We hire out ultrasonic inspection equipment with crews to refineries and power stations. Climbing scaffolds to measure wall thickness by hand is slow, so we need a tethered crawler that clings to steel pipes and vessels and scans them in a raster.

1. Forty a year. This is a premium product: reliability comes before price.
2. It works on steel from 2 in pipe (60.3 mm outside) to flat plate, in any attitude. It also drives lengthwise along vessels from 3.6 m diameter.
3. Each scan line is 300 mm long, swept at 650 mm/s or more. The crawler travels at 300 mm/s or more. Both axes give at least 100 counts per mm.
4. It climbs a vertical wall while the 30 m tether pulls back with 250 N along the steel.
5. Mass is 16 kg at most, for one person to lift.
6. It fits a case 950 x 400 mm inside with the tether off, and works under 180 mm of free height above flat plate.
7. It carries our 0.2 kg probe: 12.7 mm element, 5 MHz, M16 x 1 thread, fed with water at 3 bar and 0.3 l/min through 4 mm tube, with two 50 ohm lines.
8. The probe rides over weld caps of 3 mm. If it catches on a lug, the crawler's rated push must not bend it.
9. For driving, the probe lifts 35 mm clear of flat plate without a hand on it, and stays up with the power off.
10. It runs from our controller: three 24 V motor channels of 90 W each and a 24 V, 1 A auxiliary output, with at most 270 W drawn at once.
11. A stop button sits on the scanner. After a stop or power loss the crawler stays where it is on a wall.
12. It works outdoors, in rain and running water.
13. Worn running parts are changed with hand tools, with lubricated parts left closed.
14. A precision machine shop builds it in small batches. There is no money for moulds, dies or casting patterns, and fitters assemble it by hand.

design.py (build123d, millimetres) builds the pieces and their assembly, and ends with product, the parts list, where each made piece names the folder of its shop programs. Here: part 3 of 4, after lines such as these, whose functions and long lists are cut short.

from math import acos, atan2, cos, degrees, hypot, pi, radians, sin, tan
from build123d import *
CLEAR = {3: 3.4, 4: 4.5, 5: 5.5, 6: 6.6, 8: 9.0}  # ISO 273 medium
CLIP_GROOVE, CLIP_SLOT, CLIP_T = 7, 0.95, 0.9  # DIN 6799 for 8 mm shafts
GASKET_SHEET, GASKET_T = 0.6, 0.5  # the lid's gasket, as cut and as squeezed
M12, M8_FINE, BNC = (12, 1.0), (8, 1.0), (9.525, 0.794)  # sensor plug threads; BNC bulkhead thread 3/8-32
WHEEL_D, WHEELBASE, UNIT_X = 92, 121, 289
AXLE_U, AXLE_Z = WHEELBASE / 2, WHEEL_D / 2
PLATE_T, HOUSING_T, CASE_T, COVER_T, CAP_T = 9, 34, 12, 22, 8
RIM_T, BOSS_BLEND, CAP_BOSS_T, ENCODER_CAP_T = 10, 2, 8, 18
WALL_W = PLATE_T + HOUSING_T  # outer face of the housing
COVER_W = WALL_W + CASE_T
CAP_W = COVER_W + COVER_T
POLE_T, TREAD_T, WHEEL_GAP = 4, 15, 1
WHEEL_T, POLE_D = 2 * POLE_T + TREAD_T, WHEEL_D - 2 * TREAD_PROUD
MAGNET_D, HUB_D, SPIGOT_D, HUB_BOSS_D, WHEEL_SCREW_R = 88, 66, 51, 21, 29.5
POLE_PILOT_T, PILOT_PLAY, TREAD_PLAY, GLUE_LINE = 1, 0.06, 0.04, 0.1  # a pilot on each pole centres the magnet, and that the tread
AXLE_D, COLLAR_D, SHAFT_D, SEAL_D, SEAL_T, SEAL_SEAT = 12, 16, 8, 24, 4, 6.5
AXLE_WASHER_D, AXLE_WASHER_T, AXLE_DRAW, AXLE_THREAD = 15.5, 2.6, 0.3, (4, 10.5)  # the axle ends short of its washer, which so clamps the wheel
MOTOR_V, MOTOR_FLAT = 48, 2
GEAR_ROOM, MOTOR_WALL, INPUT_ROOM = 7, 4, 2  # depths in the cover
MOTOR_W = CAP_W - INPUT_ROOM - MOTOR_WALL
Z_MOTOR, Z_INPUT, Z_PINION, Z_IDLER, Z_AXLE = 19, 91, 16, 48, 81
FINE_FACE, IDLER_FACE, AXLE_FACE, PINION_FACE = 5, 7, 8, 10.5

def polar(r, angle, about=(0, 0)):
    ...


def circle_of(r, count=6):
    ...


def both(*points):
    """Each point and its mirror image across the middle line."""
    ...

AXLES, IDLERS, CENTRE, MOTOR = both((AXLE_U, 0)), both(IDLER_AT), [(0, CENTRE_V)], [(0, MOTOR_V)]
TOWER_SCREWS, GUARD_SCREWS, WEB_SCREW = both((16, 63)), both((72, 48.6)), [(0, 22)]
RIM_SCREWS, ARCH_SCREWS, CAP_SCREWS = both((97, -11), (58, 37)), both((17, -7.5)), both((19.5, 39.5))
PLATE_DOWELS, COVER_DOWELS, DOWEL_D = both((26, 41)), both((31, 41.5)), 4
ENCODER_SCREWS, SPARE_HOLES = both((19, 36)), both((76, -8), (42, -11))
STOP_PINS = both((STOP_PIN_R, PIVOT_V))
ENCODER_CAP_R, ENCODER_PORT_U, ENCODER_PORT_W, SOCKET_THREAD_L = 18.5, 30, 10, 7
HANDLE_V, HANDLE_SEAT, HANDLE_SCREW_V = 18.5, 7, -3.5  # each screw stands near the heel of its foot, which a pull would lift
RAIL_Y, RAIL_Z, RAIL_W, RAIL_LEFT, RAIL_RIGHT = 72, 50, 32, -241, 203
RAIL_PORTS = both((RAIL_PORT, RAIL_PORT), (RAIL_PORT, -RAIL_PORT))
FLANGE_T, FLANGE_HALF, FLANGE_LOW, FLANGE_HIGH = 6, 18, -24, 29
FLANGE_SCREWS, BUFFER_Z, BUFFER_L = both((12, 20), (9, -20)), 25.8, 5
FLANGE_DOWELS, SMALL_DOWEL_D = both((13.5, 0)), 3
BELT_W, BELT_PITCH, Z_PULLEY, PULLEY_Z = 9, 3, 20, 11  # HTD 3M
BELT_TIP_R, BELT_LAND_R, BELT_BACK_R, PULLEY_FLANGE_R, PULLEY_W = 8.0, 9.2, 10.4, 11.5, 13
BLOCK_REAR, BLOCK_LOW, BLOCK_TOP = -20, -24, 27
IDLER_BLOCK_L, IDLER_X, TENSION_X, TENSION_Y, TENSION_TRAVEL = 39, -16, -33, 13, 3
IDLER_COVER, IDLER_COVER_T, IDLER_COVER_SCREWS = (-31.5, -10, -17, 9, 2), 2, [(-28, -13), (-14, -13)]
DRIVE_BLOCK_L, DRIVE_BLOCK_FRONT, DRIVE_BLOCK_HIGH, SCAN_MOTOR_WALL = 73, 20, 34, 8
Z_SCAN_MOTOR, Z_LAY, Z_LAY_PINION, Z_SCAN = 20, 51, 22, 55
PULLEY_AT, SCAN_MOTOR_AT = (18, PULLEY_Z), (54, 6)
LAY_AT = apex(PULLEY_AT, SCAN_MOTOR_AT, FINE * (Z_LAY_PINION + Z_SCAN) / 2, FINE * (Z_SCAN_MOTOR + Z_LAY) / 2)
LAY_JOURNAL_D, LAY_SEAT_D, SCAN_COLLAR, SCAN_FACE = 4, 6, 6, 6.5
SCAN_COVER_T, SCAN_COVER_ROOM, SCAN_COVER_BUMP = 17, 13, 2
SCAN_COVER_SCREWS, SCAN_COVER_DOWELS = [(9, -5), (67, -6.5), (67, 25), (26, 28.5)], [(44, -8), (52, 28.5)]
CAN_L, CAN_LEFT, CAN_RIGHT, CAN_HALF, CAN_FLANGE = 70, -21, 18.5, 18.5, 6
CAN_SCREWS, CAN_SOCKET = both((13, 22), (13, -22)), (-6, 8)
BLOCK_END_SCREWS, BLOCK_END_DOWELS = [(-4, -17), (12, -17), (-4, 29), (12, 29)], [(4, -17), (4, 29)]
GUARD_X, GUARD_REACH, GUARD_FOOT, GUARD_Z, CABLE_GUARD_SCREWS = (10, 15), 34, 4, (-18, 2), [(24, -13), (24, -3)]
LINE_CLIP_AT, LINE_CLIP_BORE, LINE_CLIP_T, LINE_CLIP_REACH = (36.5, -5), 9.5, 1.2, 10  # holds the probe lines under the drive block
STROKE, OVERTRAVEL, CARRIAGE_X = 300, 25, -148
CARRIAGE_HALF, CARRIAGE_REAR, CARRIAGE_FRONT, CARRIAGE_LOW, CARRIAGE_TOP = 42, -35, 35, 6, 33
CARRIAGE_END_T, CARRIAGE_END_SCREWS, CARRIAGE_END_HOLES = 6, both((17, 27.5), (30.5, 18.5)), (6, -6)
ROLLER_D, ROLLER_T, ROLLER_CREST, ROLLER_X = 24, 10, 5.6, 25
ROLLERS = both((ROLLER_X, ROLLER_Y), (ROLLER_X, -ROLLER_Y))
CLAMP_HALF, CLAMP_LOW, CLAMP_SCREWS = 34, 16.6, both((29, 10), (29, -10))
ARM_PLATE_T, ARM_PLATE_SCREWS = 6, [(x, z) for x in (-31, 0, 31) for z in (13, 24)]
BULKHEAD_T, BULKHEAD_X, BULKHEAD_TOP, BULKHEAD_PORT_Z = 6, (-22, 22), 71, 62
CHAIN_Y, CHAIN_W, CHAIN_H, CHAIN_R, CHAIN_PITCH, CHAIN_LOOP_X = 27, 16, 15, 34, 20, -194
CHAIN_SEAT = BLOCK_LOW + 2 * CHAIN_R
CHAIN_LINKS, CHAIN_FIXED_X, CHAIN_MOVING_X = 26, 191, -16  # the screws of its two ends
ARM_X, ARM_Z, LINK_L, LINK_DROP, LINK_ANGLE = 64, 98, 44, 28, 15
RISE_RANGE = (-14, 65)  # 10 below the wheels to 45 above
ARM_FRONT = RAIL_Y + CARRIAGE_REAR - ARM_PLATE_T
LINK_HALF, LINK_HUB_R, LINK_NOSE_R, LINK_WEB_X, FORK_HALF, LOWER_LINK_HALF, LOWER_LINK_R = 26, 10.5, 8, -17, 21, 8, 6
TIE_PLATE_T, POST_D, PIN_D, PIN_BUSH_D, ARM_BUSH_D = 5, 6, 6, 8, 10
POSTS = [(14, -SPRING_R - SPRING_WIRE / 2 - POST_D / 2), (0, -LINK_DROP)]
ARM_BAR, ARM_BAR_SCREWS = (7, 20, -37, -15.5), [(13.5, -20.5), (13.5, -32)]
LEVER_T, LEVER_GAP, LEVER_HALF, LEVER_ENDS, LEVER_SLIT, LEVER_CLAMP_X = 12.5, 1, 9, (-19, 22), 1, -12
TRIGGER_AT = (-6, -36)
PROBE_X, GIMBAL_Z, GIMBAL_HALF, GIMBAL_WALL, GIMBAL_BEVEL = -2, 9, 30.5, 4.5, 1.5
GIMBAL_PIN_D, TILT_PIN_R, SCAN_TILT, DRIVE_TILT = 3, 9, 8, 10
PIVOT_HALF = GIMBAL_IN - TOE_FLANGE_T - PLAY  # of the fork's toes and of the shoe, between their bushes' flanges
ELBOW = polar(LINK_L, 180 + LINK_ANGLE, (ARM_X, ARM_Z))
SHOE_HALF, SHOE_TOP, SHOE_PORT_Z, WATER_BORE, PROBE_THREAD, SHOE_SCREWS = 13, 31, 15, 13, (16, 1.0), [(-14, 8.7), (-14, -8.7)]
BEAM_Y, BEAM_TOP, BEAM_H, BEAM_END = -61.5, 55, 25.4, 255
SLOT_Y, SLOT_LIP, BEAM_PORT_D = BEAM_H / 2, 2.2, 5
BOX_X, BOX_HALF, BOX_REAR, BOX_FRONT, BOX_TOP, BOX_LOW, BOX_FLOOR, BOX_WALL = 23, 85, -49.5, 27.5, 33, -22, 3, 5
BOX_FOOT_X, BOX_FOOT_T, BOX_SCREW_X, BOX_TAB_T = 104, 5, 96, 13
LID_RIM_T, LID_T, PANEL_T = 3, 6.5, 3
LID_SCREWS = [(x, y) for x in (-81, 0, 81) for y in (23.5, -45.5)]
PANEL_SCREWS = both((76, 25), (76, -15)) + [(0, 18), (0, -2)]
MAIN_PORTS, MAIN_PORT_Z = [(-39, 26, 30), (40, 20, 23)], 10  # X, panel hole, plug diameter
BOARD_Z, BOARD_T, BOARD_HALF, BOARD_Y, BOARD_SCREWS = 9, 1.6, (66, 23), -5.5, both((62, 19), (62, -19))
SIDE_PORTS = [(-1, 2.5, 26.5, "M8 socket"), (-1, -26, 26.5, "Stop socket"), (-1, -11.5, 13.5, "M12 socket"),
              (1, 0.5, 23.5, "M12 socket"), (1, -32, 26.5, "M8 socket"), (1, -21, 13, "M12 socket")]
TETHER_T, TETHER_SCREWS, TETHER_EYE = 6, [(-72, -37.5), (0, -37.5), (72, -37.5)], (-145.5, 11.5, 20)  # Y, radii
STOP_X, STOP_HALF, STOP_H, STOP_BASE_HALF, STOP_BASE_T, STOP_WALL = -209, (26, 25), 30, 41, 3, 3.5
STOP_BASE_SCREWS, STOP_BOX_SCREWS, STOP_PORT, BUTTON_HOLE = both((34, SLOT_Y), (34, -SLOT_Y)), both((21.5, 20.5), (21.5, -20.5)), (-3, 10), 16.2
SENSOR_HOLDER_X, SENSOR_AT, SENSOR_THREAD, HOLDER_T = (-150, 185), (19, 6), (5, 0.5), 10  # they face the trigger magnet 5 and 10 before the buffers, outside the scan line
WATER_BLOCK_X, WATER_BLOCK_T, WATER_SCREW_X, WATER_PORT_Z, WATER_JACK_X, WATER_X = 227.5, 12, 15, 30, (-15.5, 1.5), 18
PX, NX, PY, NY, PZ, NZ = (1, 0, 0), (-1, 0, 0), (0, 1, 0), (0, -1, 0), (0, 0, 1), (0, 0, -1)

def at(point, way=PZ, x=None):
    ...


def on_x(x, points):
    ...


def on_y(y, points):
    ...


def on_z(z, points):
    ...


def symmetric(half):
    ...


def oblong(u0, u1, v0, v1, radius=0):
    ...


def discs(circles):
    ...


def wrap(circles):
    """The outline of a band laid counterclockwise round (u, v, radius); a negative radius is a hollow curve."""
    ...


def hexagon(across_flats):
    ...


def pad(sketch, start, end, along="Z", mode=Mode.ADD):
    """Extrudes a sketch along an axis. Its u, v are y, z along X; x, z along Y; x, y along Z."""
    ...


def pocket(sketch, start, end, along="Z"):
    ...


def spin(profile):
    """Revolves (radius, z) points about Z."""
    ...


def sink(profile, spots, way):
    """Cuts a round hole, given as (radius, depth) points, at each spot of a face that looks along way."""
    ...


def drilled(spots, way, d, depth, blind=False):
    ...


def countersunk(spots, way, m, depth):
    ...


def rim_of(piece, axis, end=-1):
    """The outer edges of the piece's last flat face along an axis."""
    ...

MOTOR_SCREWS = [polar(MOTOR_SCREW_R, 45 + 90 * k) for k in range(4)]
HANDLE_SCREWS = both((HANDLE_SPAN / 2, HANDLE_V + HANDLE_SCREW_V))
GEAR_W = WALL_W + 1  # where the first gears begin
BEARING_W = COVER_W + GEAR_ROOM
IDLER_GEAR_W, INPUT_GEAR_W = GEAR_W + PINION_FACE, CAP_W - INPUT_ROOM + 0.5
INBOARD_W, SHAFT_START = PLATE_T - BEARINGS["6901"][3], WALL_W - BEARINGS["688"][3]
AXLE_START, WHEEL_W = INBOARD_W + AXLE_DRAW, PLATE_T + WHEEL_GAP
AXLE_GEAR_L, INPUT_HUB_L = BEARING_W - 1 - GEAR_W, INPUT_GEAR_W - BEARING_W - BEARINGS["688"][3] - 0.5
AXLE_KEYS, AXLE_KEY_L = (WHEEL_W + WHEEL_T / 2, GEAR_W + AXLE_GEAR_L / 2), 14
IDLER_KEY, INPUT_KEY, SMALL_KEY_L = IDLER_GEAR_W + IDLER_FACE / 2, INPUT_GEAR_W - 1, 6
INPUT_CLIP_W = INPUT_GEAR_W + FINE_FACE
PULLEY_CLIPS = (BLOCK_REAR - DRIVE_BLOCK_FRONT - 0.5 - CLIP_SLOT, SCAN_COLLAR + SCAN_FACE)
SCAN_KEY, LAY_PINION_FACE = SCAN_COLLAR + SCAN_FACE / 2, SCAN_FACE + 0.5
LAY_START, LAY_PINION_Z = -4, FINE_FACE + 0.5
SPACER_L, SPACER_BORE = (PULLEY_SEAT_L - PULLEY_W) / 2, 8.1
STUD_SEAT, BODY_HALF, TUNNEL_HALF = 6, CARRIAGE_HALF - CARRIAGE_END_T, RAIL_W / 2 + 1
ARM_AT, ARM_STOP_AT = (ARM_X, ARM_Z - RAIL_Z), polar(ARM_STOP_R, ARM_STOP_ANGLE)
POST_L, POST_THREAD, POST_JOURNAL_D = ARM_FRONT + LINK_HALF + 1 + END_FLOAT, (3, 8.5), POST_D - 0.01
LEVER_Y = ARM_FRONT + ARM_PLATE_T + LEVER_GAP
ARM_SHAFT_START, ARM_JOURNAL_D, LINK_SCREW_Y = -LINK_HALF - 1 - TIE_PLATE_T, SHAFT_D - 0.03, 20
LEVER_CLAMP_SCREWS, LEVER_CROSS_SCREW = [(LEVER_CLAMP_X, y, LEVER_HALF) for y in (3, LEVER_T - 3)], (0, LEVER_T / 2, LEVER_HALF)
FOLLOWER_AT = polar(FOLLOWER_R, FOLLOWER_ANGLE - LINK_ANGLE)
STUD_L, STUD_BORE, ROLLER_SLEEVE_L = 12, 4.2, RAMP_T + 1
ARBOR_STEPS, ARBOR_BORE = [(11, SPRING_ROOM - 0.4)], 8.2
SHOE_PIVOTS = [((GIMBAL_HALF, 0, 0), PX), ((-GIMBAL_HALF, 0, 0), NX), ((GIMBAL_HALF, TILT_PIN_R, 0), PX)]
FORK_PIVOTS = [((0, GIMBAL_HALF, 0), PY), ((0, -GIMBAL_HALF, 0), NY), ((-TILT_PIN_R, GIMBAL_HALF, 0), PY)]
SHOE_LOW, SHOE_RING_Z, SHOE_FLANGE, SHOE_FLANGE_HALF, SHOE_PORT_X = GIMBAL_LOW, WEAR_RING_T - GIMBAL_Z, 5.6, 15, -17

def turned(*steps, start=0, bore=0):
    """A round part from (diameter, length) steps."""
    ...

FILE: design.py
BELT_ENDS = (RAIL_LEFT - FLANGE_T + IDLER_X, RAIL_RIGHT + FLANGE_T + PULLEY_AT[0])


def scan_belt():
    with BuildPart() as belt:
        pad(wrap([(x, 0, BELT_BACK_R) for x in BELT_ENDS]), -BELT_W / 2, BELT_W / 2, "Y")
        pocket(wrap([(x, 0, BELT_LAND_R) for x in BELT_ENDS]), -BELT_W / 2, BELT_W / 2, "Y")
    return belt.part


def vee_roller():
    r, flank = ROLLER_D / 2, (ROLLER_T - ROLLER_CREST) / 2
    with BuildPart() as roller:
        spin([(4.5, -ROLLER_T / 2), (r - flank, -ROLLER_T / 2), (r, -ROLLER_CREST / 2), (r, ROLLER_CREST / 2), (r - flank, ROLLER_T / 2), (4.5, ROLLER_T / 2)])
    return roller.part


def roller_hub():
    """A key in its foot turns the eccentric until the roller bears on the rail; its screw then clamps it. Drawn concentric"""
    with BuildPart() as hub:
        add(turned((12, 0.9), (8.96, ROLLER_T + 0.2), (12, 0.9), start=-CARRIAGE_LOW, bore=5))
        pocket(hexagon(6), -CARRIAGE_LOW, 2.5 - CARRIAGE_LOW)
    return hub.part


def buffer():
    with BuildPart() as foot:
        spin([(0, 0), (3, 0), (2.5, -BUFFER_L), (0, -BUFFER_L)])
    return foot.part


def thumb_screw():
    return turned((4, 12), (8, 5), (14, 9), (7, 5), start=-12)


def chain_point(s):
    """The centre line of the cable chain, from its fixed end: x, z about the rail's axis."""
    run, low = CHAIN_FIXED_X - CHAIN_LOOP_X, BLOCK_LOW + CHAIN_H / 2
    if s < run:
        return CHAIN_FIXED_X - s, low
    if s < run + pi * CHAIN_R:
        return polar(CHAIN_R, -90 - degrees((s - run) / CHAIN_R), (CHAIN_LOOP_X, low + CHAIN_R))
    return CHAIN_LOOP_X + s - run - pi * CHAIN_R, low + 2 * CHAIN_R


def chain_link():
    h, w = CHAIN_H / 2, CHAIN_W / 2
    with BuildPart() as link:
        pad(wrap([(0, 0, h - 0.1), (11, 1 - h, 0.9), (11, h - 1, 0.9)]), -w, w, "Y")
        pocket(oblong(-10, 15, -h, h), 1.4 - w, w - 1.4, "Y")
        pad(wrap([(CHAIN_PITCH, 0, h - 0.3), (8, h - 1.2, 0.9), (8, 1.2 - h, 0.9)]), 1.3 - w, w - 1.3, "Y")
        pad(oblong(3, CHAIN_PITCH - 3, -h, h), 1.3 - w, w - 1.3, "Y")
        pocket(oblong(-10, 30, 1.5 - h, h - 1.5), 2.8 - w, w - 2.8, "Y")
        pocket(oblong(CHAIN_PITCH - 3, 30, -h, h), 2.8 - w, w - 2.8, "Y")
    return link.part


def cable_chain():
    joints, link = [chain_point(CHAIN_PITCH * k) for k in range(CHAIN_LINKS + 1)], chain_link()
    moving_x = CARRIAGE_X + CHAIN_MOVING_X
    with BuildPart() as chain:
        add([link.moved(Pos(a[0], 0, a[1]) * Rot(0, -degrees(atan2(b[1] - a[1], b[0] - a[0])), 0)) for a, b in zip(joints, joints[1:])], clean=False)
        pad(oblong(CHAIN_FIXED_X - 8, CHAIN_FIXED_X + 6, -7, 7), BLOCK_LOW, BLOCK_LOW + 4)
        pad(oblong(moving_x - 8, moving_x + 6, -6, 6), CHAIN_SEAT, CHAIN_SEAT + 2.5)
        drilled([(CHAIN_FIXED_X, 0, BLOCK_LOW)], NZ, 3, 4)
        countersunk([(moving_x, 0, CHAIN_SEAT + 2.5)], PZ, 3, 2.5)
    return chain.part


def line_clip():
    """A P-clip about its screw, hanging under Z = 0."""
    r = LINE_CLIP_BORE / 2 + LINE_CLIP_T
    with BuildPart() as clip:
        pad(discs([(-LINE_CLIP_REACH, -r, r)]), -4.5, 4.5, "Y")
        pad(oblong(-LINE_CLIP_REACH, 4.5, -4.5, 4.5), -2 * LINE_CLIP_T, 0)
        pocket(discs([(-LINE_CLIP_REACH, -r, LINE_CLIP_BORE / 2)]), -4.5, 4.5, "Y")
        drilled([(0, 0, 0)], PZ, CLEAR[3], 2 * LINE_CLIP_T)
    return clip.part


def slot_nut():
    """Z = 0 on the beam's face, X along the slot."""
    with BuildPart() as nut:
        pad(symmetric([(5.5, -SLOT_LIP, 0), (5.5, -4.8, 0), (3.6, -6.8, 0)]), -6, 6, "X")
        drilled([(0, 0, 0)], PZ, 5, 7)
    return nut.part


SOCKET_L = {M12: 16, M8_FINE: 13}


def flutes(d, count, start, end):
    """The grip of a coupling nut."""
    r = 0.9 * d / count
    pocket(discs([(*polar(d / 2 + r / 2, 360 * k / count), r) for k in range(count)]), start, end)


def socket(thread):
    """A panel socket with its coupling nut, outward along +Z. Its shell turns freely on the keyed insert that the leads are crimped in."""
    d, length = thread[0], SOCKET_L[thread]
    with BuildPart() as shell:
        add(turned((d, SOCKET_THREAD_L), (d + 1, 7), (d + 2.5, length - 7), start=-SOCKET_THREAD_L))
        pad(hexagon(d + 2), 0, 4)
        flutes(d + 2.5, 18, length - 4.5, length)
        drilled([(0, 0, length)], PZ, d, 8)
    return shell.part


PLUG_OUTLINES = {M12: [(7.5, 19), (5.3, 24), (5.8, 31), (5.8, 34), (5, 35)], M8_FINE: [(5, 14), (3.4, 31)]}  # behind the grip: radius, Z


def plug(thread):
    """A moulded plug with a ribbed grip; Z = 0 on the socket's mouth."""
    back = PLUG_OUTLINES[thread]
    r = back[0][0]
    ribs = [(r - depth, z + along) for z in (3, 6, 9) for depth, along in ((0, 0), (0.3, 0.6), (0, 1.2))]
    with BuildPart() as body:
        spin([(0, -7), (thread[0] / 2, -7), (thread[0] / 2, 0), (r, 0), *ribs, *back, (0, back[-1][1])])
    return body.part


def field_plug():
    return turned((M12[0], 7), (17, 3), (20, 5), (19, 0.8), (20, 24.2), (16, 2), (18, 7), start=-7)


def angle_plug():
    with BuildPart() as body:
        add(turned((M8_FINE[0], 7), (10, 10), start=-7))
        pad(discs([(0, 5.5, 3.8)]), 0, 22, "X")
    return body.part


def main_socket(hole):
    """A jam-nut receptacle; Z = 0 on the panel's outer face."""
    return turned((hole - 6, 8), (hole + 7, 2.5), (hole, PANEL_T + 4), (hole - 2, 11), start=-PANEL_T - 10.5)


def jam_nut(hole, across_flats, height=4):
    with BuildPart() as nut:
        pad(hexagon(across_flats), 0, height)
        drilled([(0, 0, height)], PZ, hole, height)
    return nut.part


def main_plug(hole, d, length):
    """With coupling ring, back shell and cable clamp; Z = 0 on the ring's face."""
    with BuildPart() as shell:
        add(turned((d, 24), (d - 3, length - 52), (d - 6, 1.5), (d - 4, 16.5), (d - 12, 10)))
        pocket(discs([(*polar(d / 2 + 0.9, 15 * k), 1.5) for k in range(24)]), 3, 21)
        pad(oblong(-d / 2 - 1, d / 2 + 1, -4, 4, 3), length - 6, length)
        pad(discs(both((d / 2 - 3, length - 3, 2.5))), -6, 6, "Y")  # the clamp's screws
        drilled([(0, 0, 0)], NZ, hole - 2, 11)
    return shell.part


def stop_switch():
    """Contact block, bushing and bezel; Z = 0 on the panel's outer face."""
    return turned((15.5, 14), (16, 9), (22, 5), (12, 3), start=-23)


def stop_button():
    with BuildPart() as button:
        add(turned((29, 10), start=7))
        fillet(rim_of(button, Axis.Z), 2.5)
        drilled([(0, 0, 7)], NZ, 12, 1)
    return button.part


def coax_jack(wall):
    """A BNC bulkhead jack: mouth along +Z with its bayonet studs, crimp tail behind the wall."""
    with BuildPart() as jack:
        add(turned((5, 9), (BNC[0], wall + 2), (12, 2), (9.6, 12), start=-wall - 11))
        pad(discs([(0, 10, 0.9)]), -5.3, 5.3, "X")
    return jack.part


BOOT_L = 30

def coax_plug(angled=False):
    with BuildPart() as body:
        add(turned((14, 13), (9, 8), start=6))
        flutes(14, 18, 14, 19)
        sink([(4.85, 0), (4.85, 3), (5.4, 3), (5.4, 5), (4.85, 5), (4.85, 8)], [(0, 0, 6)], NZ)
        if angled:
            pad(discs([(0, 23, 2.6)]), 0, 9, "X")
            with Locations(at((9, 0, 23), PX)):  # the lead's boot
                Cone(3.2, 2, BOOT_L - 9, align=(Align.CENTER, Align.CENTER, Align.MIN))
    return body.part


TIE_BORE, TIE_T, TIE_W, TIE_HEAD = 7.4, 1, 2.5, 4.5
TIES = [((178, -187, 55), (-1, -0.3, 0)), ((73, -221, 69), (-1, -0.4, 0))]  # place and way of each, round both coaxial lines and the water tube
LEAD_TIE = ((-153, -55, 84), NX)  # round the two yellow leads left of the box


def cable_tie():
    with BuildPart() as tie:
        with BuildSketch():
            Circle(TIE_BORE / 2 + TIE_T)
            with Locations((0, TIE_BORE / 2 + TIE_T)):
                Rectangle(TIE_HEAD, TIE_HEAD)
            Circle(TIE_BORE / 2, mode=Mode.SUBTRACT)
        extrude(amount=TIE_W / 2, both=True)
    return tie.part


BARB_D, BARB_BORE = 3.1, 1.8  # for tube of 4 x 2.5


def barb(thread):
    with BuildPart() as fitting:
        add(turned((5, thread), (BARB_D, 10), start=-thread))
        pad(hexagon(8), 0, 3.5)
        drilled([(0, 0, 10)], PZ, BARB_BORE, 10 + thread)
    return fitting.part


def transducer():
    """Z = 0 on its sealing face, which has a bonded seal."""
    with BuildPart() as probe:
        add(turned((14.6, 3), (PROBE_THREAD[0], 9), (20, 1.5), (6, 18), start=-12))
        pad(hexagon(19), 1.5, 9)
        pad(discs([(0, 17, 2.2)]), -11, 0, "X")
    return probe.part


def male(thread, start, end):
    return {"male": True, "d": thread[0], "pitch": thread[1], "from": start if isinstance(start, tuple) else (0, 0, start),
            "to": end if isinstance(end, tuple) else (0, 0, end)}


def female(thread, start, end):
    return {**male(thread, start, end), "male": False}


def water_union():
    with BuildPart() as fitting:
        add(turned((BARB_D, 7), (5, BULKHEAD_T), (BARB_D, 10), start=-BULKHEAD_T - 7))
        pad(hexagon(8), 0, 3.5)
        drilled([(0, 0, 10)], PZ, BARB_BORE, 17 + BULKHEAD_T)
    return fitting.part


# ---------------------------------------------------------------- putting it together
places, bodies, joins, order = {}, {"frame": []}, [], []


def fit(piece, spots, body="frame"):
    """Gives a piece one more copy at each spot, and returns their names."""
    copies = places.setdefault(piece, [])
    names = [f"{piece}-{len(copies) + k + 1}" for k in range(len(spots))]
    copies += spots
    bodies.setdefault(body, []).extend(names)
    return names


def world(frame, way):
    return tuple(round(v, 6) for v in (Location((0, 0, 0), frame.orientation) * Pos(*way)).position)


def put(steps, piece, spots, body="frame", way=None, travel=40, join=None):
    """One step of the order. The copies come from way, or along their own +Z; join is (copy, kind)."""
    names = fit(piece, spots, body)
    steps.append({"put": names, "from": way or world(spots[0], PZ), "travel": travel})
    if join:
        joins.extend([name, *join] for name in names)
    return names[0] if len(names) == 1 else names


def put_unit(steps, parts, spot, way, travel=40, turned_to=None):
    """A bought unit whose last part moves: (piece, body) for each."""
    names = [fit(piece, [place], body)[0] for (piece, body), place in zip(parts, [spot] * (len(parts) - 1) + [turned_to or spot])]
    steps.append({"put": names, "from": way, "travel": travel})
    return names


def put_group(steps, name, group, way, travel=80):
    steps += [{"group": name, "steps": group}, {"put": ["@" + name], "from": way, "travel": travel}]


def screws(steps, piece, frame, spots, way, body="frame"):
    return put(steps, piece, [frame * at(spot, way) for spot in spots], body, travel=int(piece.rpartition("x")[2]) + 12)


def put_bearing(steps, name, spot, way, shaft, seat_body, shaft_body, travel=25, join="press"):
    """A bearing is pressed on its shaft cold, by its inner ring; or it slides on, to be bonded or clamped."""
    _, inner = put_unit(steps, [(f"Bearing {name} outer", seat_body), (f"Bearing {name} inner", shaft_body)], spot, way, travel)
    if join:
        joins.append([inner, shaft, join])


def meshing(angle, centre, other, count, other_count):
    """The angle of the gear at other that meshes with one at centre, whose first tooth stands at angle."""
    line = degrees(atan2(other[1] - centre[1], other[0] - centre[0]))
    return line + 180 + 180 / other_count - (angle - line) * count / other_count


joints, couples, tyres, drives = [], [], [], []


def hinge(name, on, moves, spot, axis, **more):
    joints.append({"name": name, "type": "hinge", "on": on, "moves": moves, "at": tuple(spot.position), "axis": axis, **more})


def mesh(follows, drive, ratio, between):
    couples.append({"follows": follows, "drive": drive, "ratio": ratio, "between": between})


def wheel(frame, body):
    steps, out = [], world(frame, PZ)
    put(steps, "Wheel hub", [frame], body)
    for turn, way in ((Pos(0, 0, POLE_T) * Rot(180, 0, 0), tuple(-v for v in out)), (Pos(0, 0, WHEEL_T - POLE_T), out)):
        if way == out:  # the magnet is bonded to the first steel disc and its pilot, with flexible glue
            magnet = put(steps, "Ring magnet", [frame * Pos(0, 0, POLE_T + GLUE_LINE)], body, join=(disc, "glue"))
            tread = put(steps, "Tread", [frame * Pos(0, 0, POLE_T)], body, join=(magnet, "glue"))
        disc = put(steps, "Pole disc", [frame * turn], body, way)
        screws(steps, "Flat screw M3x12", frame * turn, on_z(POLE_T, circle_of(WHEEL_SCREW_R, 3)), PZ, body)
    return steps, tread


def drive_unit(side, hand, body):
    """The steps that build one drive unit, its frame, and its inner plate."""
    unit, out, inward = at((side * UNIT_X, 0, AXLE_Z), (side, 0, 0), (0, side, 0)), (side, 0, 0), (-side, 0, 0)
    ends = ("front", "rear") if side > 0 else ("rear", "front")
    wheels, idlers, centre, motor = [f"{hand} {e} wheel" for e in ends], [f"{hand} {e} idler" for e in ends], f"{hand} centre shaft", f"{hand} motor"
    idler_turns = [meshing(0, CENTRE[0], p, Z_PINION, Z_IDLER) for p in IDLERS]
    axle_frames = [unit * Pos(*p) * Rot(0, 0, meshing(turn, q, p, Z_PINION, Z_AXLE)) for p, q, turn in zip(AXLES, IDLERS, idler_turns)]
    idler_frames = [unit * Pos(*p) * Rot(0, 0, turn) for p, turn in zip(IDLERS, idler_turns)]
    centre_frame, motor_frame = unit * Pos(*CENTRE[0]), unit * Pos(*MOTOR[0], MOTOR_W) * Rot(0, 0, 90)
    rotor_frame = unit * Pos(*MOTOR[0], MOTOR_W) * Rot(0, 0, meshing(0, CENTRE[0], MOTOR[0], Z_INPUT, Z_MOTOR))
    steps = []

    housing = put(steps, "Drive housing", [unit * Pos(0, 0, PLATE_T)], body)
    put(steps, "Lip seal", [unit * Pos(*p, WALL_W - SEAL_SEAT) for p in AXLES], body, join=(housing, "press"))
    put(steps, "Dowel 4x12", [unit * Pos(*p, PLATE_T - 5.9) for p in PLATE_DOWELS], body, inward, join=(housing, "press"))
    put(steps, "Dowel 4x24", [unit * Pos(*p, WALL_W - 5.9) for p in COVER_DOWELS], body, join=(housing, "press"))
    shafts, gears = {}, {}
    for name, frame in zip(wheels, axle_frames):  # the axles' bare inner ends stand on the press's anvil until their outer bearings are on
        shafts[name] = put(steps, "Axle", [frame], name, inward, 80)
        put(steps, "Key 4x14", [frame * Pos(0, 0, AXLE_KEYS[1])], name, world(frame, PX), 6)
    for name, frame in zip(idlers + [centre], idler_frames + [centre_frame]):
        group = []
        shafts[name] = put(group, "Centre shaft" if name == centre else "Idler shaft", [frame], name)
        put_bearing(group, "688", frame * Pos(0, 0, SHAFT_START), inward, shafts[name], body, name)
        put_group(steps, name, group, out, 40)
    for name, frame in zip(idlers, idler_frames):
        put(steps, "Key 2x6", [frame * Pos(0, 0, IDLER_KEY)], name, world(frame, PX), 4)
    for name, frame in zip(wheels, axle_frames):
        gears[name] = put(steps, "Axle gear", [frame * Pos(0, 0, GEAR_W)], name, travel=50)
        put(steps, "Spacer 12x1", [frame * Pos(0, 0, BEARING_W - 1)], name)
    for name, frame in zip(idlers, idler_frames):
        gears[name] = put(steps, "Idler gear", [frame * Pos(0, 0, IDLER_GEAR_W)], name)
        put(steps, "Spacer 8x0.5", [frame * Pos(0, 0, BEARING_W - 0.5)], name)
    for name, frame in zip(wheels, axle_frames):
        put_bearing(steps, "6901", frame * Pos(0, 0, BEARING_W), out, shafts[name], body, name)
    for name, frame in zip(idlers + [centre], idler_frames + [centre_frame]):  # by hand, into retaining compound
        put_bearing(steps, "688", frame * Pos(0, 0, BEARING_W), out, shafts[name], body, name, join="glue")
    put(steps, "Gear case", [unit * Pos(0, 0, WALL_W)], body, travel=50)  # with anaerobic flange sealant on both faces

    group, rotor = [], []
    put(group, "Gear cover", [unit * Pos(0, 0, COVER_W)], body)
    case, _, shaft = put_unit(rotor, [("Wheel motor", body), ("Wheel brake", body), ("Wheel motor shaft", motor)], motor_frame, out, turned_to=rotor_frame)
    pinion = put(rotor, "Motor pinion", [rotor_frame * Pos(0, 0, INPUT_GEAR_W - MOTOR_W)], motor, join=(shaft, "glue"))
    put_group(group, motor, rotor, inward, 50)
    screws(group, "Flat screw M3x8", motor_frame, on_z(MOTOR_WALL, MOTOR_SCREWS), PZ, body)
    put_group(steps, f"{hand} cover", group, out, 110)
    screws(steps, "Screw M3x30", unit, on_z(COVER_W + RIM_T, RIM_SCREWS), PZ, body)
    put(steps, "Spacer 8x0.5", [centre_frame * Pos(0, 0, BEARING_W + 5)], centre)
    put(steps, "Key 2x6", [centre_frame * Pos(0, 0, INPUT_KEY)], centre, world(centre_frame, PX), 1.5)
    steps[-1] = {"put": steps[-1]["put"], "path": [world(centre_frame, (1.4, 0, 0)), world(centre_frame, (0, 0, 25))]}
    input_gear = put(steps, "Input gear", [centre_frame * Pos(0, 0, INPUT_GEAR_W - INPUT_HUB_L)], centre)
    put(steps, "E-clip 7", [centre_frame * Pos(0, 0, INPUT_CLIP_W) * Rot(0, 0, 90)], centre, NZ, 20, (shafts[centre], "snap"))
    put(steps, "End cap", [unit * Pos(0, 0, CAP_W)], body)  # on flange sealant
    screws(steps, "Screw M3x50", unit, on_z(CAP_W + CAP_T, TOWER_SCREWS + ARCH_SCREWS), PZ, body)
    screws(steps, "Screw M3x16", unit, on_z(CAP_W + CAP_T, CAP_SCREWS), PZ, body)

    for name, frame in zip(wheels, axle_frames):
        wheel_steps, tread = wheel(frame * Pos(0, 0, WHEEL_W), name)
        put(steps, "Key 4x14", [frame * Pos(0, 0, AXLE_KEYS[0])], name, world(frame, PX), 6)
        put_group(steps, name, wheel_steps, inward, 50)
        put(steps, "Spacer 12x1", [frame * Pos(0, 0, PLATE_T)], name, inward)
        put_bearing(steps, "6901", frame * Pos(0, 0, INBOARD_W), inward, shafts[name], body, name, join=None)
        washer = frame * at((0, 0, INBOARD_W), NZ)
        put(steps, "Axle washer", [washer], name)
        put(steps, "Flat screw M4x12", [washer * Pos(0, 0, AXLE_WASHER_T)], name, travel=24, join=(shafts[name], "glue"))  # with thread locker; the key takes the torque
        tyres.append([f"{hand} drive" if "rear" in name else name, tread])
    group = []
    plate = put(group, "Inner plate", [unit], body)
    put(group, "Dowel 6x16", [unit * Pos(*p, -6.5) for p in STOP_PINS], body, inward, join=(plate, "press"))
    put_group(steps, f"{hand} inner plate", group, inward, 40)  # with flange sealant round the motor's room
    screws(steps, "Screw M3x16", unit, on_z(0, TOWER_SCREWS), NZ, body)
    screws(steps, "Button screw M3x16", unit, on_z(0, GUARD_SCREWS), NZ, body)
    screws(steps, "Flat screw M3x16", unit, on_z(0, WEB_SCREW), NZ, body)
    # The motor's leads end in the socket's keyed insert, which is led out through the port as the cap goes on; the shell is then screwed in over it.
    put(steps, f"{hand.title()} encoder cap", [unit * Pos(*MOTOR[0])], body, inward)  # on flange sealant
    screws(steps, "Screw M3x20", unit, on_z(3.5 - ENCODER_CAP_T, ENCODER_SCREWS), NZ, body)
    put(steps, "M12 socket", [at((side * (UNIT_X - ENCODER_PORT_W), -ENCODER_PORT_U, AXLE_Z + MOTOR_V), NY, PZ)], body, travel=20)
    put(steps, "Handle", [unit * Pos(0, HANDLE_V, CAP_W)], body)
    screws(steps, "Screw M4x16", unit, on_z(CAP_W + HANDLE_SEAT, HANDLE_SCREWS), PZ, body)

    named = {name: f"{hand} drive" if "rear wheel" in name else name for name in wheels + idlers + [centre, motor]}
    for name, frame in zip(named, axle_frames + idler_frames + [centre_frame, motor_frame]):
        hinge(named[name], body, name, frame * Pos(0, 0, 0 if name == motor else WALL_W), NX)
    (front_wheel, front_idler), (rear_wheel, rear_idler) = sorted(zip(wheels, idlers))
    mesh(rear_idler, named[rear_wheel], -Z_AXLE / Z_PINION, [shafts[rear_idler], gears[rear_wheel]])
    mesh(centre, rear_idler, -Z_IDLER / Z_PINION, [shafts[centre], gears[rear_idler]])
    mesh(motor, centre, -Z_INPUT / Z_MOTOR, [pinion, input_gear])
    mesh(front_idler, centre, -Z_PINION / Z_IDLER, [gears[front_idler], shafts[centre]])
    mesh(front_wheel, front_idler, -Z_PINION / Z_AXLE, [gears[front_wheel], shafts[front_idler]])
    drives.append({"joint": named[rear_wheel], "by": [case, shaft], "rated": 9.5, "peak": 16, "speed": 387, "brake": True})
    return steps, unit, plate


RAIL = Pos(0, RAIL_Y, RAIL_Z)
CARRIAGE, BEAM = RAIL * Pos(CARRIAGE_X, 0, 0), Pos(0, BEAM_Y, BEAM_TOP)
DRIVE_BLOCK, IDLER_BLOCK = RAIL * Pos(RAIL_RIGHT + FLANGE_T, 0, 0), RAIL * Pos(RAIL_LEFT - FLANGE_T, 0, 0)
ARM = Pos(CARRIAGE_X + ARM_X, 0, ARM_Z)
FORK, GIMBAL = Pos(CARRIAGE_X + ELBOW[0], 0, ELBOW[1]), Pos(CARRIAGE_X + PROBE_X, 0, GIMBAL_Z)
BOX, STOP_BOX = BEAM * Pos(BOX_X, 0, 0), BEAM * Pos(STOP_X, 0, STOP_BASE_T)
WATER_BLOCK = BEAM * Pos(WATER_BLOCK_X, -BEAM_H, -SLOT_Y)
SCAN_RANGE = (RAIL_LEFT + BUFFER_L + CARRIAGE_HALF - CARRIAGE_X, RAIL_RIGHT - BUFFER_L - CARRIAGE_HALF - CARRIAGE_X)


def scan_drive():
    steps, rotor, lay, main = [], [], [], []
    front = DRIVE_BLOCK * Pos(0, DRIVE_BLOCK_FRONT, 0)
    face = front * at((0, 0, 0), PY, PX)  # its Y points down
    pulley_at, lay_at, motor_at = ((x, -z) for x, z in (PULLEY_AT, LAY_AT, SCAN_MOTOR_AT))
    lay_turn = meshing(180, pulley_at, lay_at, Z_SCAN, Z_LAY_PINION)
    pulley_frame, lay_frame = face * Pos(*pulley_at) * Rot(0, 0, 180), face * Pos(*lay_at) * Rot(0, 0, lay_turn)
    motor_frame = face * Pos(*motor_at, -SCAN_MOTOR_WALL) * Rot(0, 0, 180)
    rotor_frame = face * Pos(*motor_at, -SCAN_MOTOR_WALL) * Rot(0, 0, meshing(lay_turn, lay_at, motor_at, Z_LAY, Z_SCAN_MOTOR))
    rear = BLOCK_REAR - DRIVE_BLOCK_FRONT

    block = put(steps, "Drive block", [DRIVE_BLOCK])
    put(steps, "Dowel 3x10", [front * at((x, -4.9, z), PY) for x, z in SCAN_COVER_DOWELS], join=(block, "press"))
    put(steps, "Dowel 3x10", [DRIVE_BLOCK * at(spot, NX) for spot in on_x(4.9, FLANGE_DOWELS)], join=(block, "press"))
    put(steps, "Dowel 4x12", [DRIVE_BLOCK * at(spot, PX) for spot in on_x(DRIVE_BLOCK_L - 5.9, BLOCK_END_DOWELS)], join=(block, "press"))
    case, rotor_shaft = put_unit(rotor, [("Scan motor", "frame"), ("Scan motor shaft", "scan motor")], motor_frame, PY, turned_to=rotor_frame)
    pinion = put(rotor, "Scan pinion", [rotor_frame * Pos(0, 0, SCAN_MOTOR_WALL + 0.5)], "scan motor", join=(rotor_shaft, "glue"))
    put_group(steps, "scan motor", rotor, NY, 70)
    screws(steps, "Flat screw M3x12", motor_frame, on_z(SCAN_MOTOR_WALL, MOTOR_SCREWS), PZ)
    pulley = put(steps, "Drive pulley", [pulley_frame * Pos(0, 0, -DRIVE_BLOCK_FRONT)], "scan pulley", NX)
    shaft = put(main, "Pulley shaft", [pulley_frame], "scan pulley")
    put_bearing(main, "688", pulley_frame * Pos(0, 0, -5), NY, shaft, "frame", "scan pulley", 50)
    put(main, "Pulley spacer", [pulley_frame * Pos(0, 0, PULLEY_W / 2 - DRIVE_BLOCK_FRONT)], "scan pulley", NY, 50)
    put(main, "Key 2x12", [pulley_frame * Pos(0, 0, -DRIVE_BLOCK_FRONT)], "scan pulley", NX, 6)
    put_group(steps, "pulley shaft", main, PY, 60)
    put(steps, "Pulley spacer", [pulley_frame * Pos(0, 0, -PULLEY_W / 2 - SPACER_L - DRIVE_BLOCK_FRONT)], "scan pulley", NY)
    put_bearing(steps, "688", pulley_frame * Pos(0, 0, rear), NY, shaft, "frame", "scan pulley")  # the shaft's bare front end stands on the anvil
    put(steps, "Spacer 8x0.5", [pulley_frame * Pos(0, 0, rear - 0.5)], "scan pulley", NY)
    put(steps, "E-clip 7", [pulley_frame * Pos(0, 0, PULLEY_CLIPS[0] + CLIP_SLOT - CLIP_T) * Rot(0, 0, 180)], "scan pulley", NX, 30, (shaft, "snap"))
    lay_shaft = put(lay, "Lay shaft", [lay_frame], "lay shaft")
    lay_gear = put(lay, "Lay gear", [lay_frame * Pos(0, 0, LAY_PINION_Z - FINE_FACE)], "lay shaft", NY, join=(lay_shaft, "press"))
    for z, way in ((LAY_START, NY), (SCAN_COVER_ROOM, PY)):
        put_bearing(lay, "684", lay_frame * Pos(0, 0, z), way, lay_shaft, "frame", "lay shaft")
    put_group(steps, "lay shaft", lay, PY, 30)
    put(steps, "Key 2x6", [pulley_frame * Pos(0, 0, SCAN_KEY)], "scan pulley", NX, 20)
    gear = put(steps, "Scan gear", [pulley_frame * Pos(0, 0, SCAN_COLLAR)], "scan pulley")
    put(steps, "E-clip 7", [pulley_frame * Pos(0, 0, PULLEY_CLIPS[1]) * Rot(0, 0, 180)], "scan pulley", NX, 30, (shaft, "snap"))
    put(steps, "Scan gear cover", [front], way=PY, travel=30)  # on flange sealant
    screws(steps, "Screw M3x20", front, on_y(SCAN_COVER_T - 3, SCAN_COVER_SCREWS), PY)
    can = DRIVE_BLOCK * Pos(SCAN_MOTOR_AT[0], BLOCK_REAR, SCAN_MOTOR_AT[1])
    put(steps, "Scan motor housing", [can], way=NY, travel=70)  # on flange sealant, with the socket's insert led out through the port
    screws(steps, "Screw M3x12", can, on_y(-CAN_FLANGE, CAN_SCREWS), NY)
    put(steps, "M12 socket", [can * at((CAN_SOCKET[0], -CAN_L, CAN_SOCKET[1]), NY, PZ)])
    put(steps, "Cable guard", [DRIVE_BLOCK * Pos(0, BLOCK_REAR, 0)], way=NY)
    screws(steps, "Screw M3x10", DRIVE_BLOCK, on_y(BLOCK_REAR - GUARD_FOOT, CABLE_GUARD_SCREWS), NY)

    hinge("scan pulley", "frame", "scan pulley", pulley_frame, PY)
    hinge("lay shaft", "frame", "lay shaft", lay_frame, PY)
    hinge("scan motor", "frame", "scan motor", motor_frame, PY)
    couples.append({"follows": "scan pulley", "drive": "scan", "ratio": 360 / (Z_PULLEY * BELT_PITCH), "between": [pulley, "Belt clamp-1"],
                    "belt": "Scan belt-1"})
    mesh("lay shaft", "scan pulley", -Z_SCAN / Z_LAY_PINION, [lay_shaft, gear])
    mesh("scan motor", "lay shaft", -Z_LAY / Z_SCAN_MOTOR, [pinion, lay_gear])
    drives.append({"joint": "scan", "by": [case, rotor_shaft], "rated": 89, "peak": 150, "speed": 736, "brake": False})
    return steps


def scan_axis():
    steps, carriage, idler = [], [], []
    put(steps, "Scan rail", [RAIL * Pos(RAIL_LEFT, 0, 0)])
    put(carriage, "Carriage", [CARRIAGE], "carriage")
    for k, spot in enumerate(ROLLERS, 1):
        _, roller = put_unit(carriage, [("Roller hub", "carriage"), ("Vee roller", f"roller {k}")], CARRIAGE * Pos(*spot), NZ)
        hinge(f"roller {k}", "carriage", f"roller {k}", CARRIAGE * Pos(*spot), PZ)
        couples.append({"follows": f"roller {k}", "drive": "scan", "between": [roller, "Scan rail-1"], "friction": True})
    screws(carriage, "Screw M5x30", CARRIAGE, on_z(CARRIAGE_TOP - STUD_SEAT, ROLLERS), PZ, "carriage")
    put_group(steps, "carriage", carriage, NX, 160)
    block = put(idler, "Idler block", [IDLER_BLOCK])
    put(idler, "Dowel 3x10", [IDLER_BLOCK * at(spot, PX) for spot in on_x(-4.9, FLANGE_DOWELS)], join=(block, "press"))
    idler_spot = IDLER_BLOCK * at((IDLER_X, 0, PULLEY_Z), PY, PX)
    put_unit(idler, [("Idler sleeve", "frame"), ("Idler pulley", "idler pulley")], idler_spot, PX)
    put(idler, "Idler axle", [idler_spot], travel=45)
    screws(idler, "Bolt M3x20", IDLER_BLOCK, on_x(TENSION_X, both((TENSION_Y, PULLEY_Z))), NX)  # with thread locker
    hinge("idler pulley", "frame", "idler pulley", idler_spot, PY)
    couples.append({"follows": "idler pulley", "drive": "scan pulley", "between": ["Idler pulley-1", "Drive pulley-1"], "belt": "Scan belt-1"})
    for side, x, name, block in ((-1, RAIL_LEFT, "idler end", idler), (1, RAIL_RIGHT, "scan drive", scan_drive())):
        end = RAIL * at((x, 0, 0), (side, 0, 0), (0, side, 0))
        flange = put(steps, "Rail flange", [end])
        screws(steps, "Flat screw M4x16", end, on_z(FLANGE_T, RAIL_PORTS), PZ)
        put(steps, "Buffer", [end * Pos(0, BUFFER_Z, 0)], way=(-side, 0, 0), travel=15, join=(flange, "glue"))
        put_group(steps, name, block, (side, 0, 0), 40)
        screws(steps, "Button screw M4x12", end, on_z(0, FLANGE_SCREWS), NZ)
    # The belt is an open length. It is led round each pulley through its block's hole, along the rail's hollow and through the carriage's empty tunnel.
    steps.append({"put": fit("Scan belt", [RAIL * Pos(0, 0, PULLEY_Z)]), "in_place": "threaded"})
    put(steps, "Belt clamp", [CARRIAGE], "carriage", PX, BODY_HALF + CLAMP_HALF + 5)
    screws(steps, "Screw M3x12", CARRIAGE, on_z(CARRIAGE_TOP - 4.2, CLAMP_SCREWS), PZ, "carriage")
    for turn in (180, 0):
        end = CARRIAGE * Rot(0, 0, turn) * Pos(BODY_HALF, 0, 0)
        put(steps, "Carriage end", [end], "carriage")
        screws(steps, "Screw M3x8", end, on_x(CARRIAGE_END_T - 3, CARRIAGE_END_SCREWS), PX, "carriage")
    put(steps, "Idler cover", [IDLER_BLOCK * Pos(0, 0, BLOCK_TOP)])
    screws(steps, "Button screw M3x8", IDLER_BLOCK, on_z(BLOCK_TOP + IDLER_COVER_T, IDLER_COVER_SCREWS), PZ)
    return steps


def probe_arm(steps):
    link = ARM * Rot(0, -LINK_ANGLE, 0)
    shaft_frame, lower_frame = link * at((0, 0, 0), PY, PZ), Pos(0, 0, -LINK_DROP) * link
    shoe_steps, gimbal_steps, fork_steps, lower_steps, plate_steps, tie_steps, lever_steps, spring_steps = ([] for _ in range(8))

    shoe = put(shoe_steps, "Water shoe", [GIMBAL], "shoe")
    for way in (PX, NX):
        put(shoe_steps, "Flange bush 3x3", [GIMBAL * at((way[0] * PIVOT_HALF, 0, 0), way)], "shoe", join=(shoe, "press"))
    put(shoe_steps, "Wear ring", [GIMBAL * Pos(0, 0, -GIMBAL_Z)], "shoe", NZ)
    screws(shoe_steps, "Screw M3x12", GIMBAL, on_z(SHOE_FLANGE, SHOE_SCREWS), PZ, "shoe")
    put(shoe_steps, "Transducer", [GIMBAL * Pos(0, 0, SHOE_TOP)], "shoe")
    put(shoe_steps, "Shoe barb", [GIMBAL * at((SHOE_PORT_X, 0, SHOE_PORT_Z), NX, PY)], "shoe")
    gimbal = put(gimbal_steps, "Gimbal frame", [GIMBAL], "gimbal")
    put_group(gimbal_steps, "shoe", shoe_steps, PZ, 30)
    for spot, way in SHOE_PIVOTS:  # each is screwed in flush, with low-strength thread locker
        put(gimbal_steps, "Pivot screw", [GIMBAL * at(spot, way)], "gimbal", travel=15, join=(gimbal, "glue"))

    fork = put(fork_steps, "Probe fork", [FORK], "fork")
    lower = put(lower_steps, "Lower link", [lower_frame], "lower link")
    for way in (PY, NY):
        put(fork_steps, "Bush 6x8", [FORK * at((0, way[1] * (FORK_HALF - 8), 0), way)], "fork", join=(fork, "press"))
        put(fork_steps, "Flange bush 3x3", [GIMBAL * at((0, way[1] * PIVOT_HALF, 0), way)], "fork", join=(fork, "press"))
        put(lower_steps, "Bush 6x8", [lower_frame * at((x, 0, 0), way) for x in (0, -LINK_L)], "lower link", join=(lower, "press"))
    put_group(fork_steps, "gimbal", gimbal_steps, NZ, 70)
    for spot, way in FORK_PIVOTS:
        put(fork_steps, "Pivot screw", [GIMBAL * at(spot, way)], "gimbal", travel=15, join=(gimbal, "glue"))
    put_group(fork_steps, "lower link", lower_steps, PX, 40)
    put(fork_steps, "Dowel 6x40", [FORK * at((0, -20, -LINK_DROP), PY)], "fork", travel=50, join=(fork, "press"))
    upper = put(fork_steps, "Upper link", [link], "upper link", PZ)
    put(fork_steps, "Elbow pin", [FORK * at((0, -LINK_HALF, 0), NY)], "upper link", travel=60, join=(upper, "press"))
    put(fork_steps, "Hard pin 5x16", [link * at(spot, PY) for spot in on_y(LINK_HALF - 6.9, [ARM_STOP_AT])], "upper link", join=(upper, "press"))
    put(spring_steps, "Spring arbor", [shaft_frame * Pos(0, 0, -ARBOR_STEPS[0][1] / 2)], "upper link")
    put(spring_steps, "Arm spring", [ARM], "carriage", PY)
    put_group(fork_steps, "spring", spring_steps, world(link, PX), 45)

    plate_frame = ARM * Pos(0, ARM_FRONT, 0)
    plate = put(plate_steps, "Arm plate", [plate_frame], "carriage")
    put(plate_steps, "Flange bush 8x7", [plate_frame * at((0, 0, 0), NY)], "carriage", join=(plate, "press"))
    put(plate_steps, "Arm post", [plate_frame * at(spot, NY) for spot in on_y(0, POSTS)], "carriage")
    screws(plate_steps, "Flat screw M3x12", plate_frame, on_y(ARM_PLATE_T, POSTS), PY, "carriage")
    put(plate_steps, "Arm bar", [plate_frame], "carriage", NY)
    screws(plate_steps, "Flat screw M5x16", plate_frame, on_y(ARM_PLATE_T, ARM_BAR_SCREWS), PY, "carriage")
    shaft = put(plate_steps, "Arm shaft", [shaft_frame], "upper link", NY)
    lever_frame = link * Pos(0, LEVER_Y, 0)
    put(lever_steps, "Parking lever", [lever_frame], "upper link", join=(shaft, "clamp"))
    stud = lever_frame * at((FOLLOWER_AT[0], LEVER_T, FOLLOWER_AT[1]), PY)
    put(lever_steps, "Roller stud", [stud], "upper link")
    put_unit(lever_steps, [("Roller sleeve", "upper link"), ("Parking roller", "parking roller")], stud * Pos(0, 0, STUD_L), PY)
    screws(lever_steps, "Button screw M4x30", stud, [(0, 0, STUD_L + ROLLER_SLEEVE_L)], PZ, "upper link")
    put_group(plate_steps, "parking lever", lever_steps, PY, 30)
    screws(plate_steps, "Screw M3x12", lever_frame, [LEVER_CROSS_SCREW], PZ, "upper link")
    screws(plate_steps, "Screw M3x16", lever_frame, LEVER_CLAMP_SCREWS, PZ, "upper link")
    put_group(steps, "arm plate", plate_steps, PZ, 80)
    screws(steps, "Flat screw M4x16", CARRIAGE, on_y(CARRIAGE_REAR - ARM_PLATE_T, ARM_PLATE_SCREWS), NY, "carriage")
    put_group(steps, "probe arm", fork_steps, NY, 80)
    screws(steps, "Screw M3x10", link, [(0, y, LINK_HUB_R - 3) for y in (LINK_SCREW_Y, -LINK_SCREW_Y)], PZ, "upper link")
    tie_frame = ARM * Pos(0, ARM_FRONT - POST_L, 0)
    tie = put(tie_steps, "Tie plate", [tie_frame], "carriage")
    put(tie_steps, "Flange bush 8x6", [tie_frame * at((0, 0, 0), PY)], "carriage", join=(tie, "press"))
    put(tie_steps, "Trigger magnet", [tie_frame * at((TRIGGER_AT[0], 3 - TIE_PLATE_T, TRIGGER_AT[1]), NY)], "carriage", join=(tie, "glue"))
    put_group(steps, "tie plate", tie_steps, NY, 30)
    screws(steps, "Flat screw M3x12", tie_frame, on_y(-TIE_PLATE_T, POSTS), NY, "carriage")
    screws(steps, "Flat screw M4x16", tie_frame, on_y(-TIE_PLATE_T, ARM_BAR_SCREWS), NY, "carriage")

    # The steel moves the shoe: it sinks below the wheels only in a pit, and tilts where it lies on a curve or a weld.
    hinge("shoe rise", "carriage", "upper link", ARM, PY, range=RISE_RANGE, lifted=True)
    hinge("elbow", "upper link", "fork", FORK, PY)
    hinge("lower link", "carriage", "lower link", ARM * Pos(0, 0, -LINK_DROP), PY)
    hinge("parking roller", "upper link", "parking roller", stud, PY)
    hinge("shoe tilt scan", "fork", "gimbal", GIMBAL, PY, range=(-SCAN_TILT, SCAN_TILT), after={"shoe rise": 20}, holds_by="load")
    hinge("shoe tilt drive", "gimbal", "shoe", GIMBAL, PX, range=(-DRIVE_TILT, DRIVE_TILT), after={"shoe rise": 20}, holds_by="load")

def junction_box():
    steps, panel = [], []
    put(steps, "Junction box", [BOX])
    put(steps, "Tether bracket", [BOX * Pos(0, 0, BOX_LOW - TETHER_T)], way=NZ)
    screws(steps, "Flat screw M5x16", BOX, on_z(BOX_LOW - TETHER_T, TETHER_SCREWS), NZ)
    put(steps, "Distribution board", [BOX * Pos(0, BOARD_Y, BOARD_Z)])
    screws(steps, "Screw M3x6", BOX * Pos(0, BOARD_Y, 0), on_z(BOARD_Z + BOARD_T, BOARD_SCREWS), PZ)
    for side, y, z, name in SIDE_PORTS:
        put(steps, name, [BOX * at((side * BOX_HALF, y, z), (side, 0, 0), PY)])
    put(panel, "Connector panel", [BOX * Pos(0, BOX_REAR, 0)])
    for (x, _, _), name in zip(MAIN_PORTS, ("Signal", "Power")):
        spot = BOX * at((x, BOX_REAR - PANEL_T, MAIN_PORT_Z), NY, PX)
        put(panel, f"{name} socket", [spot], way=PY)
        put(panel, f"{name} socket nut", [spot])
    put_group(steps, "connector panel", panel, NY, 30)  # on flange sealant
    screws(steps, "Flat screw M3x8", BOX, on_y(BOX_REAR - PANEL_T, PANEL_SCREWS), NY)
    put(steps, "Lid gasket", [BOX * Pos(0, 0, BOX_TOP + (GASKET_T - GASKET_SHEET) / 2)], travel=50)
    put(steps, "Box lid", [BOX * Pos(0, 0, BOX_TOP + GASKET_T)])
    screws(steps, "Screw M3x10", BOX, on_z(BOX_TOP + GASKET_T + LID_RIM_T, LID_SCREWS), PZ)
    return steps


def rear_beam():
    steps, stop = [], []
    put(steps, "Rear beam", [BEAM])
    top_nuts = [(STOP_X + x, y) for x, y in STOP_BASE_SCREWS] + [(x, SLOT_Y) for x in (*SENSOR_HOLDER_X, BOX_X - BOX_SCREW_X, BOX_X + BOX_SCREW_X)]
    rear_nuts = [BOX_X - BOX_SCREW_X, BOX_X + BOX_SCREW_X, WATER_BLOCK_X - WATER_SCREW_X, WATER_BLOCK_X + WATER_SCREW_X]
    for spot in sorted([at((x, y, 0), PZ, PX) for x, y in top_nuts] + [at((x, -BEAM_H, -SLOT_Y), NY, PX) for x in rear_nuts], key=lambda s: s.position.X):
        put(steps, "Slot nut", [BEAM * spot], way=PX, travel=BEAM_END - spot.position.X + 10)
    put_group(steps, "junction box", junction_box(), PZ, 70)
    screws(steps, "Screw M5x12", BOX, both((BOX_SCREW_X, SLOT_Y, BOX_FOOT_T)), PZ)
    screws(steps, "Screw M5x16", BOX, both((BOX_SCREW_X, 4 - BEAM_H - BOX_TAB_T, -SLOT_Y)), NY)
    put(stop, "Stop box", [STOP_BOX])
    button = STOP_BOX * Pos(0, 0, STOP_H)
    put_unit(stop, [("Stop switch", "frame"), ("Stop button", "frame")], button, PZ)
    put(stop, "Stop switch nut", [button * Pos(0, 0, -6)], way=NZ)
    put(stop, "Stop socket", [STOP_BOX * at((STOP_PORT[0], -STOP_HALF[1], STOP_PORT[1]), NY, PX)])
    put(stop, "Stop base", [STOP_BOX * Pos(0, 0, -STOP_BASE_T)], way=NZ)  # on flange sealant
    screws(stop, "Flat screw M3x10", STOP_BOX, on_z(-STOP_BASE_T, STOP_BOX_SCREWS), NZ)
    put_group(steps, "stop box", stop, PZ, 30)
    screws(steps, "Button screw M5x10", STOP_BOX, on_z(0, STOP_BASE_SCREWS), PZ)
    for x in SENSOR_HOLDER_X:
        holder = BEAM * Pos(x, SLOT_Y, 0)
        block = put(steps, "Sensor holder", [holder])
        screws(steps, "Screw M5x12", holder, [(0, 0, HOLDER_T - 5)], PZ)
        put(steps, "End sensor", [holder * at((SENSOR_AT[0], SLOT_Y, SENSOR_AT[1]), PY)],
            join=(block, "glue"))  # screwed in and set with thread locker
    put(steps, "Water block", [WATER_BLOCK], way=NY)
    screws(steps, "Screw M5x16", WATER_BLOCK, both((WATER_SCREW_X, 3 - WATER_BLOCK_T, 0)), NY)
    put(steps, "Long coax jack", [WATER_BLOCK * at((x, -WATER_BLOCK_T, WATER_PORT_Z), NY, PX) for x in WATER_JACK_X])
    for y, way in ((0, PY), (-WATER_BLOCK_T, NY)):
        put(steps, "Hose barb", [WATER_BLOCK * at((WATER_X, y, WATER_PORT_Z), way, PZ)], travel=20)
    return steps
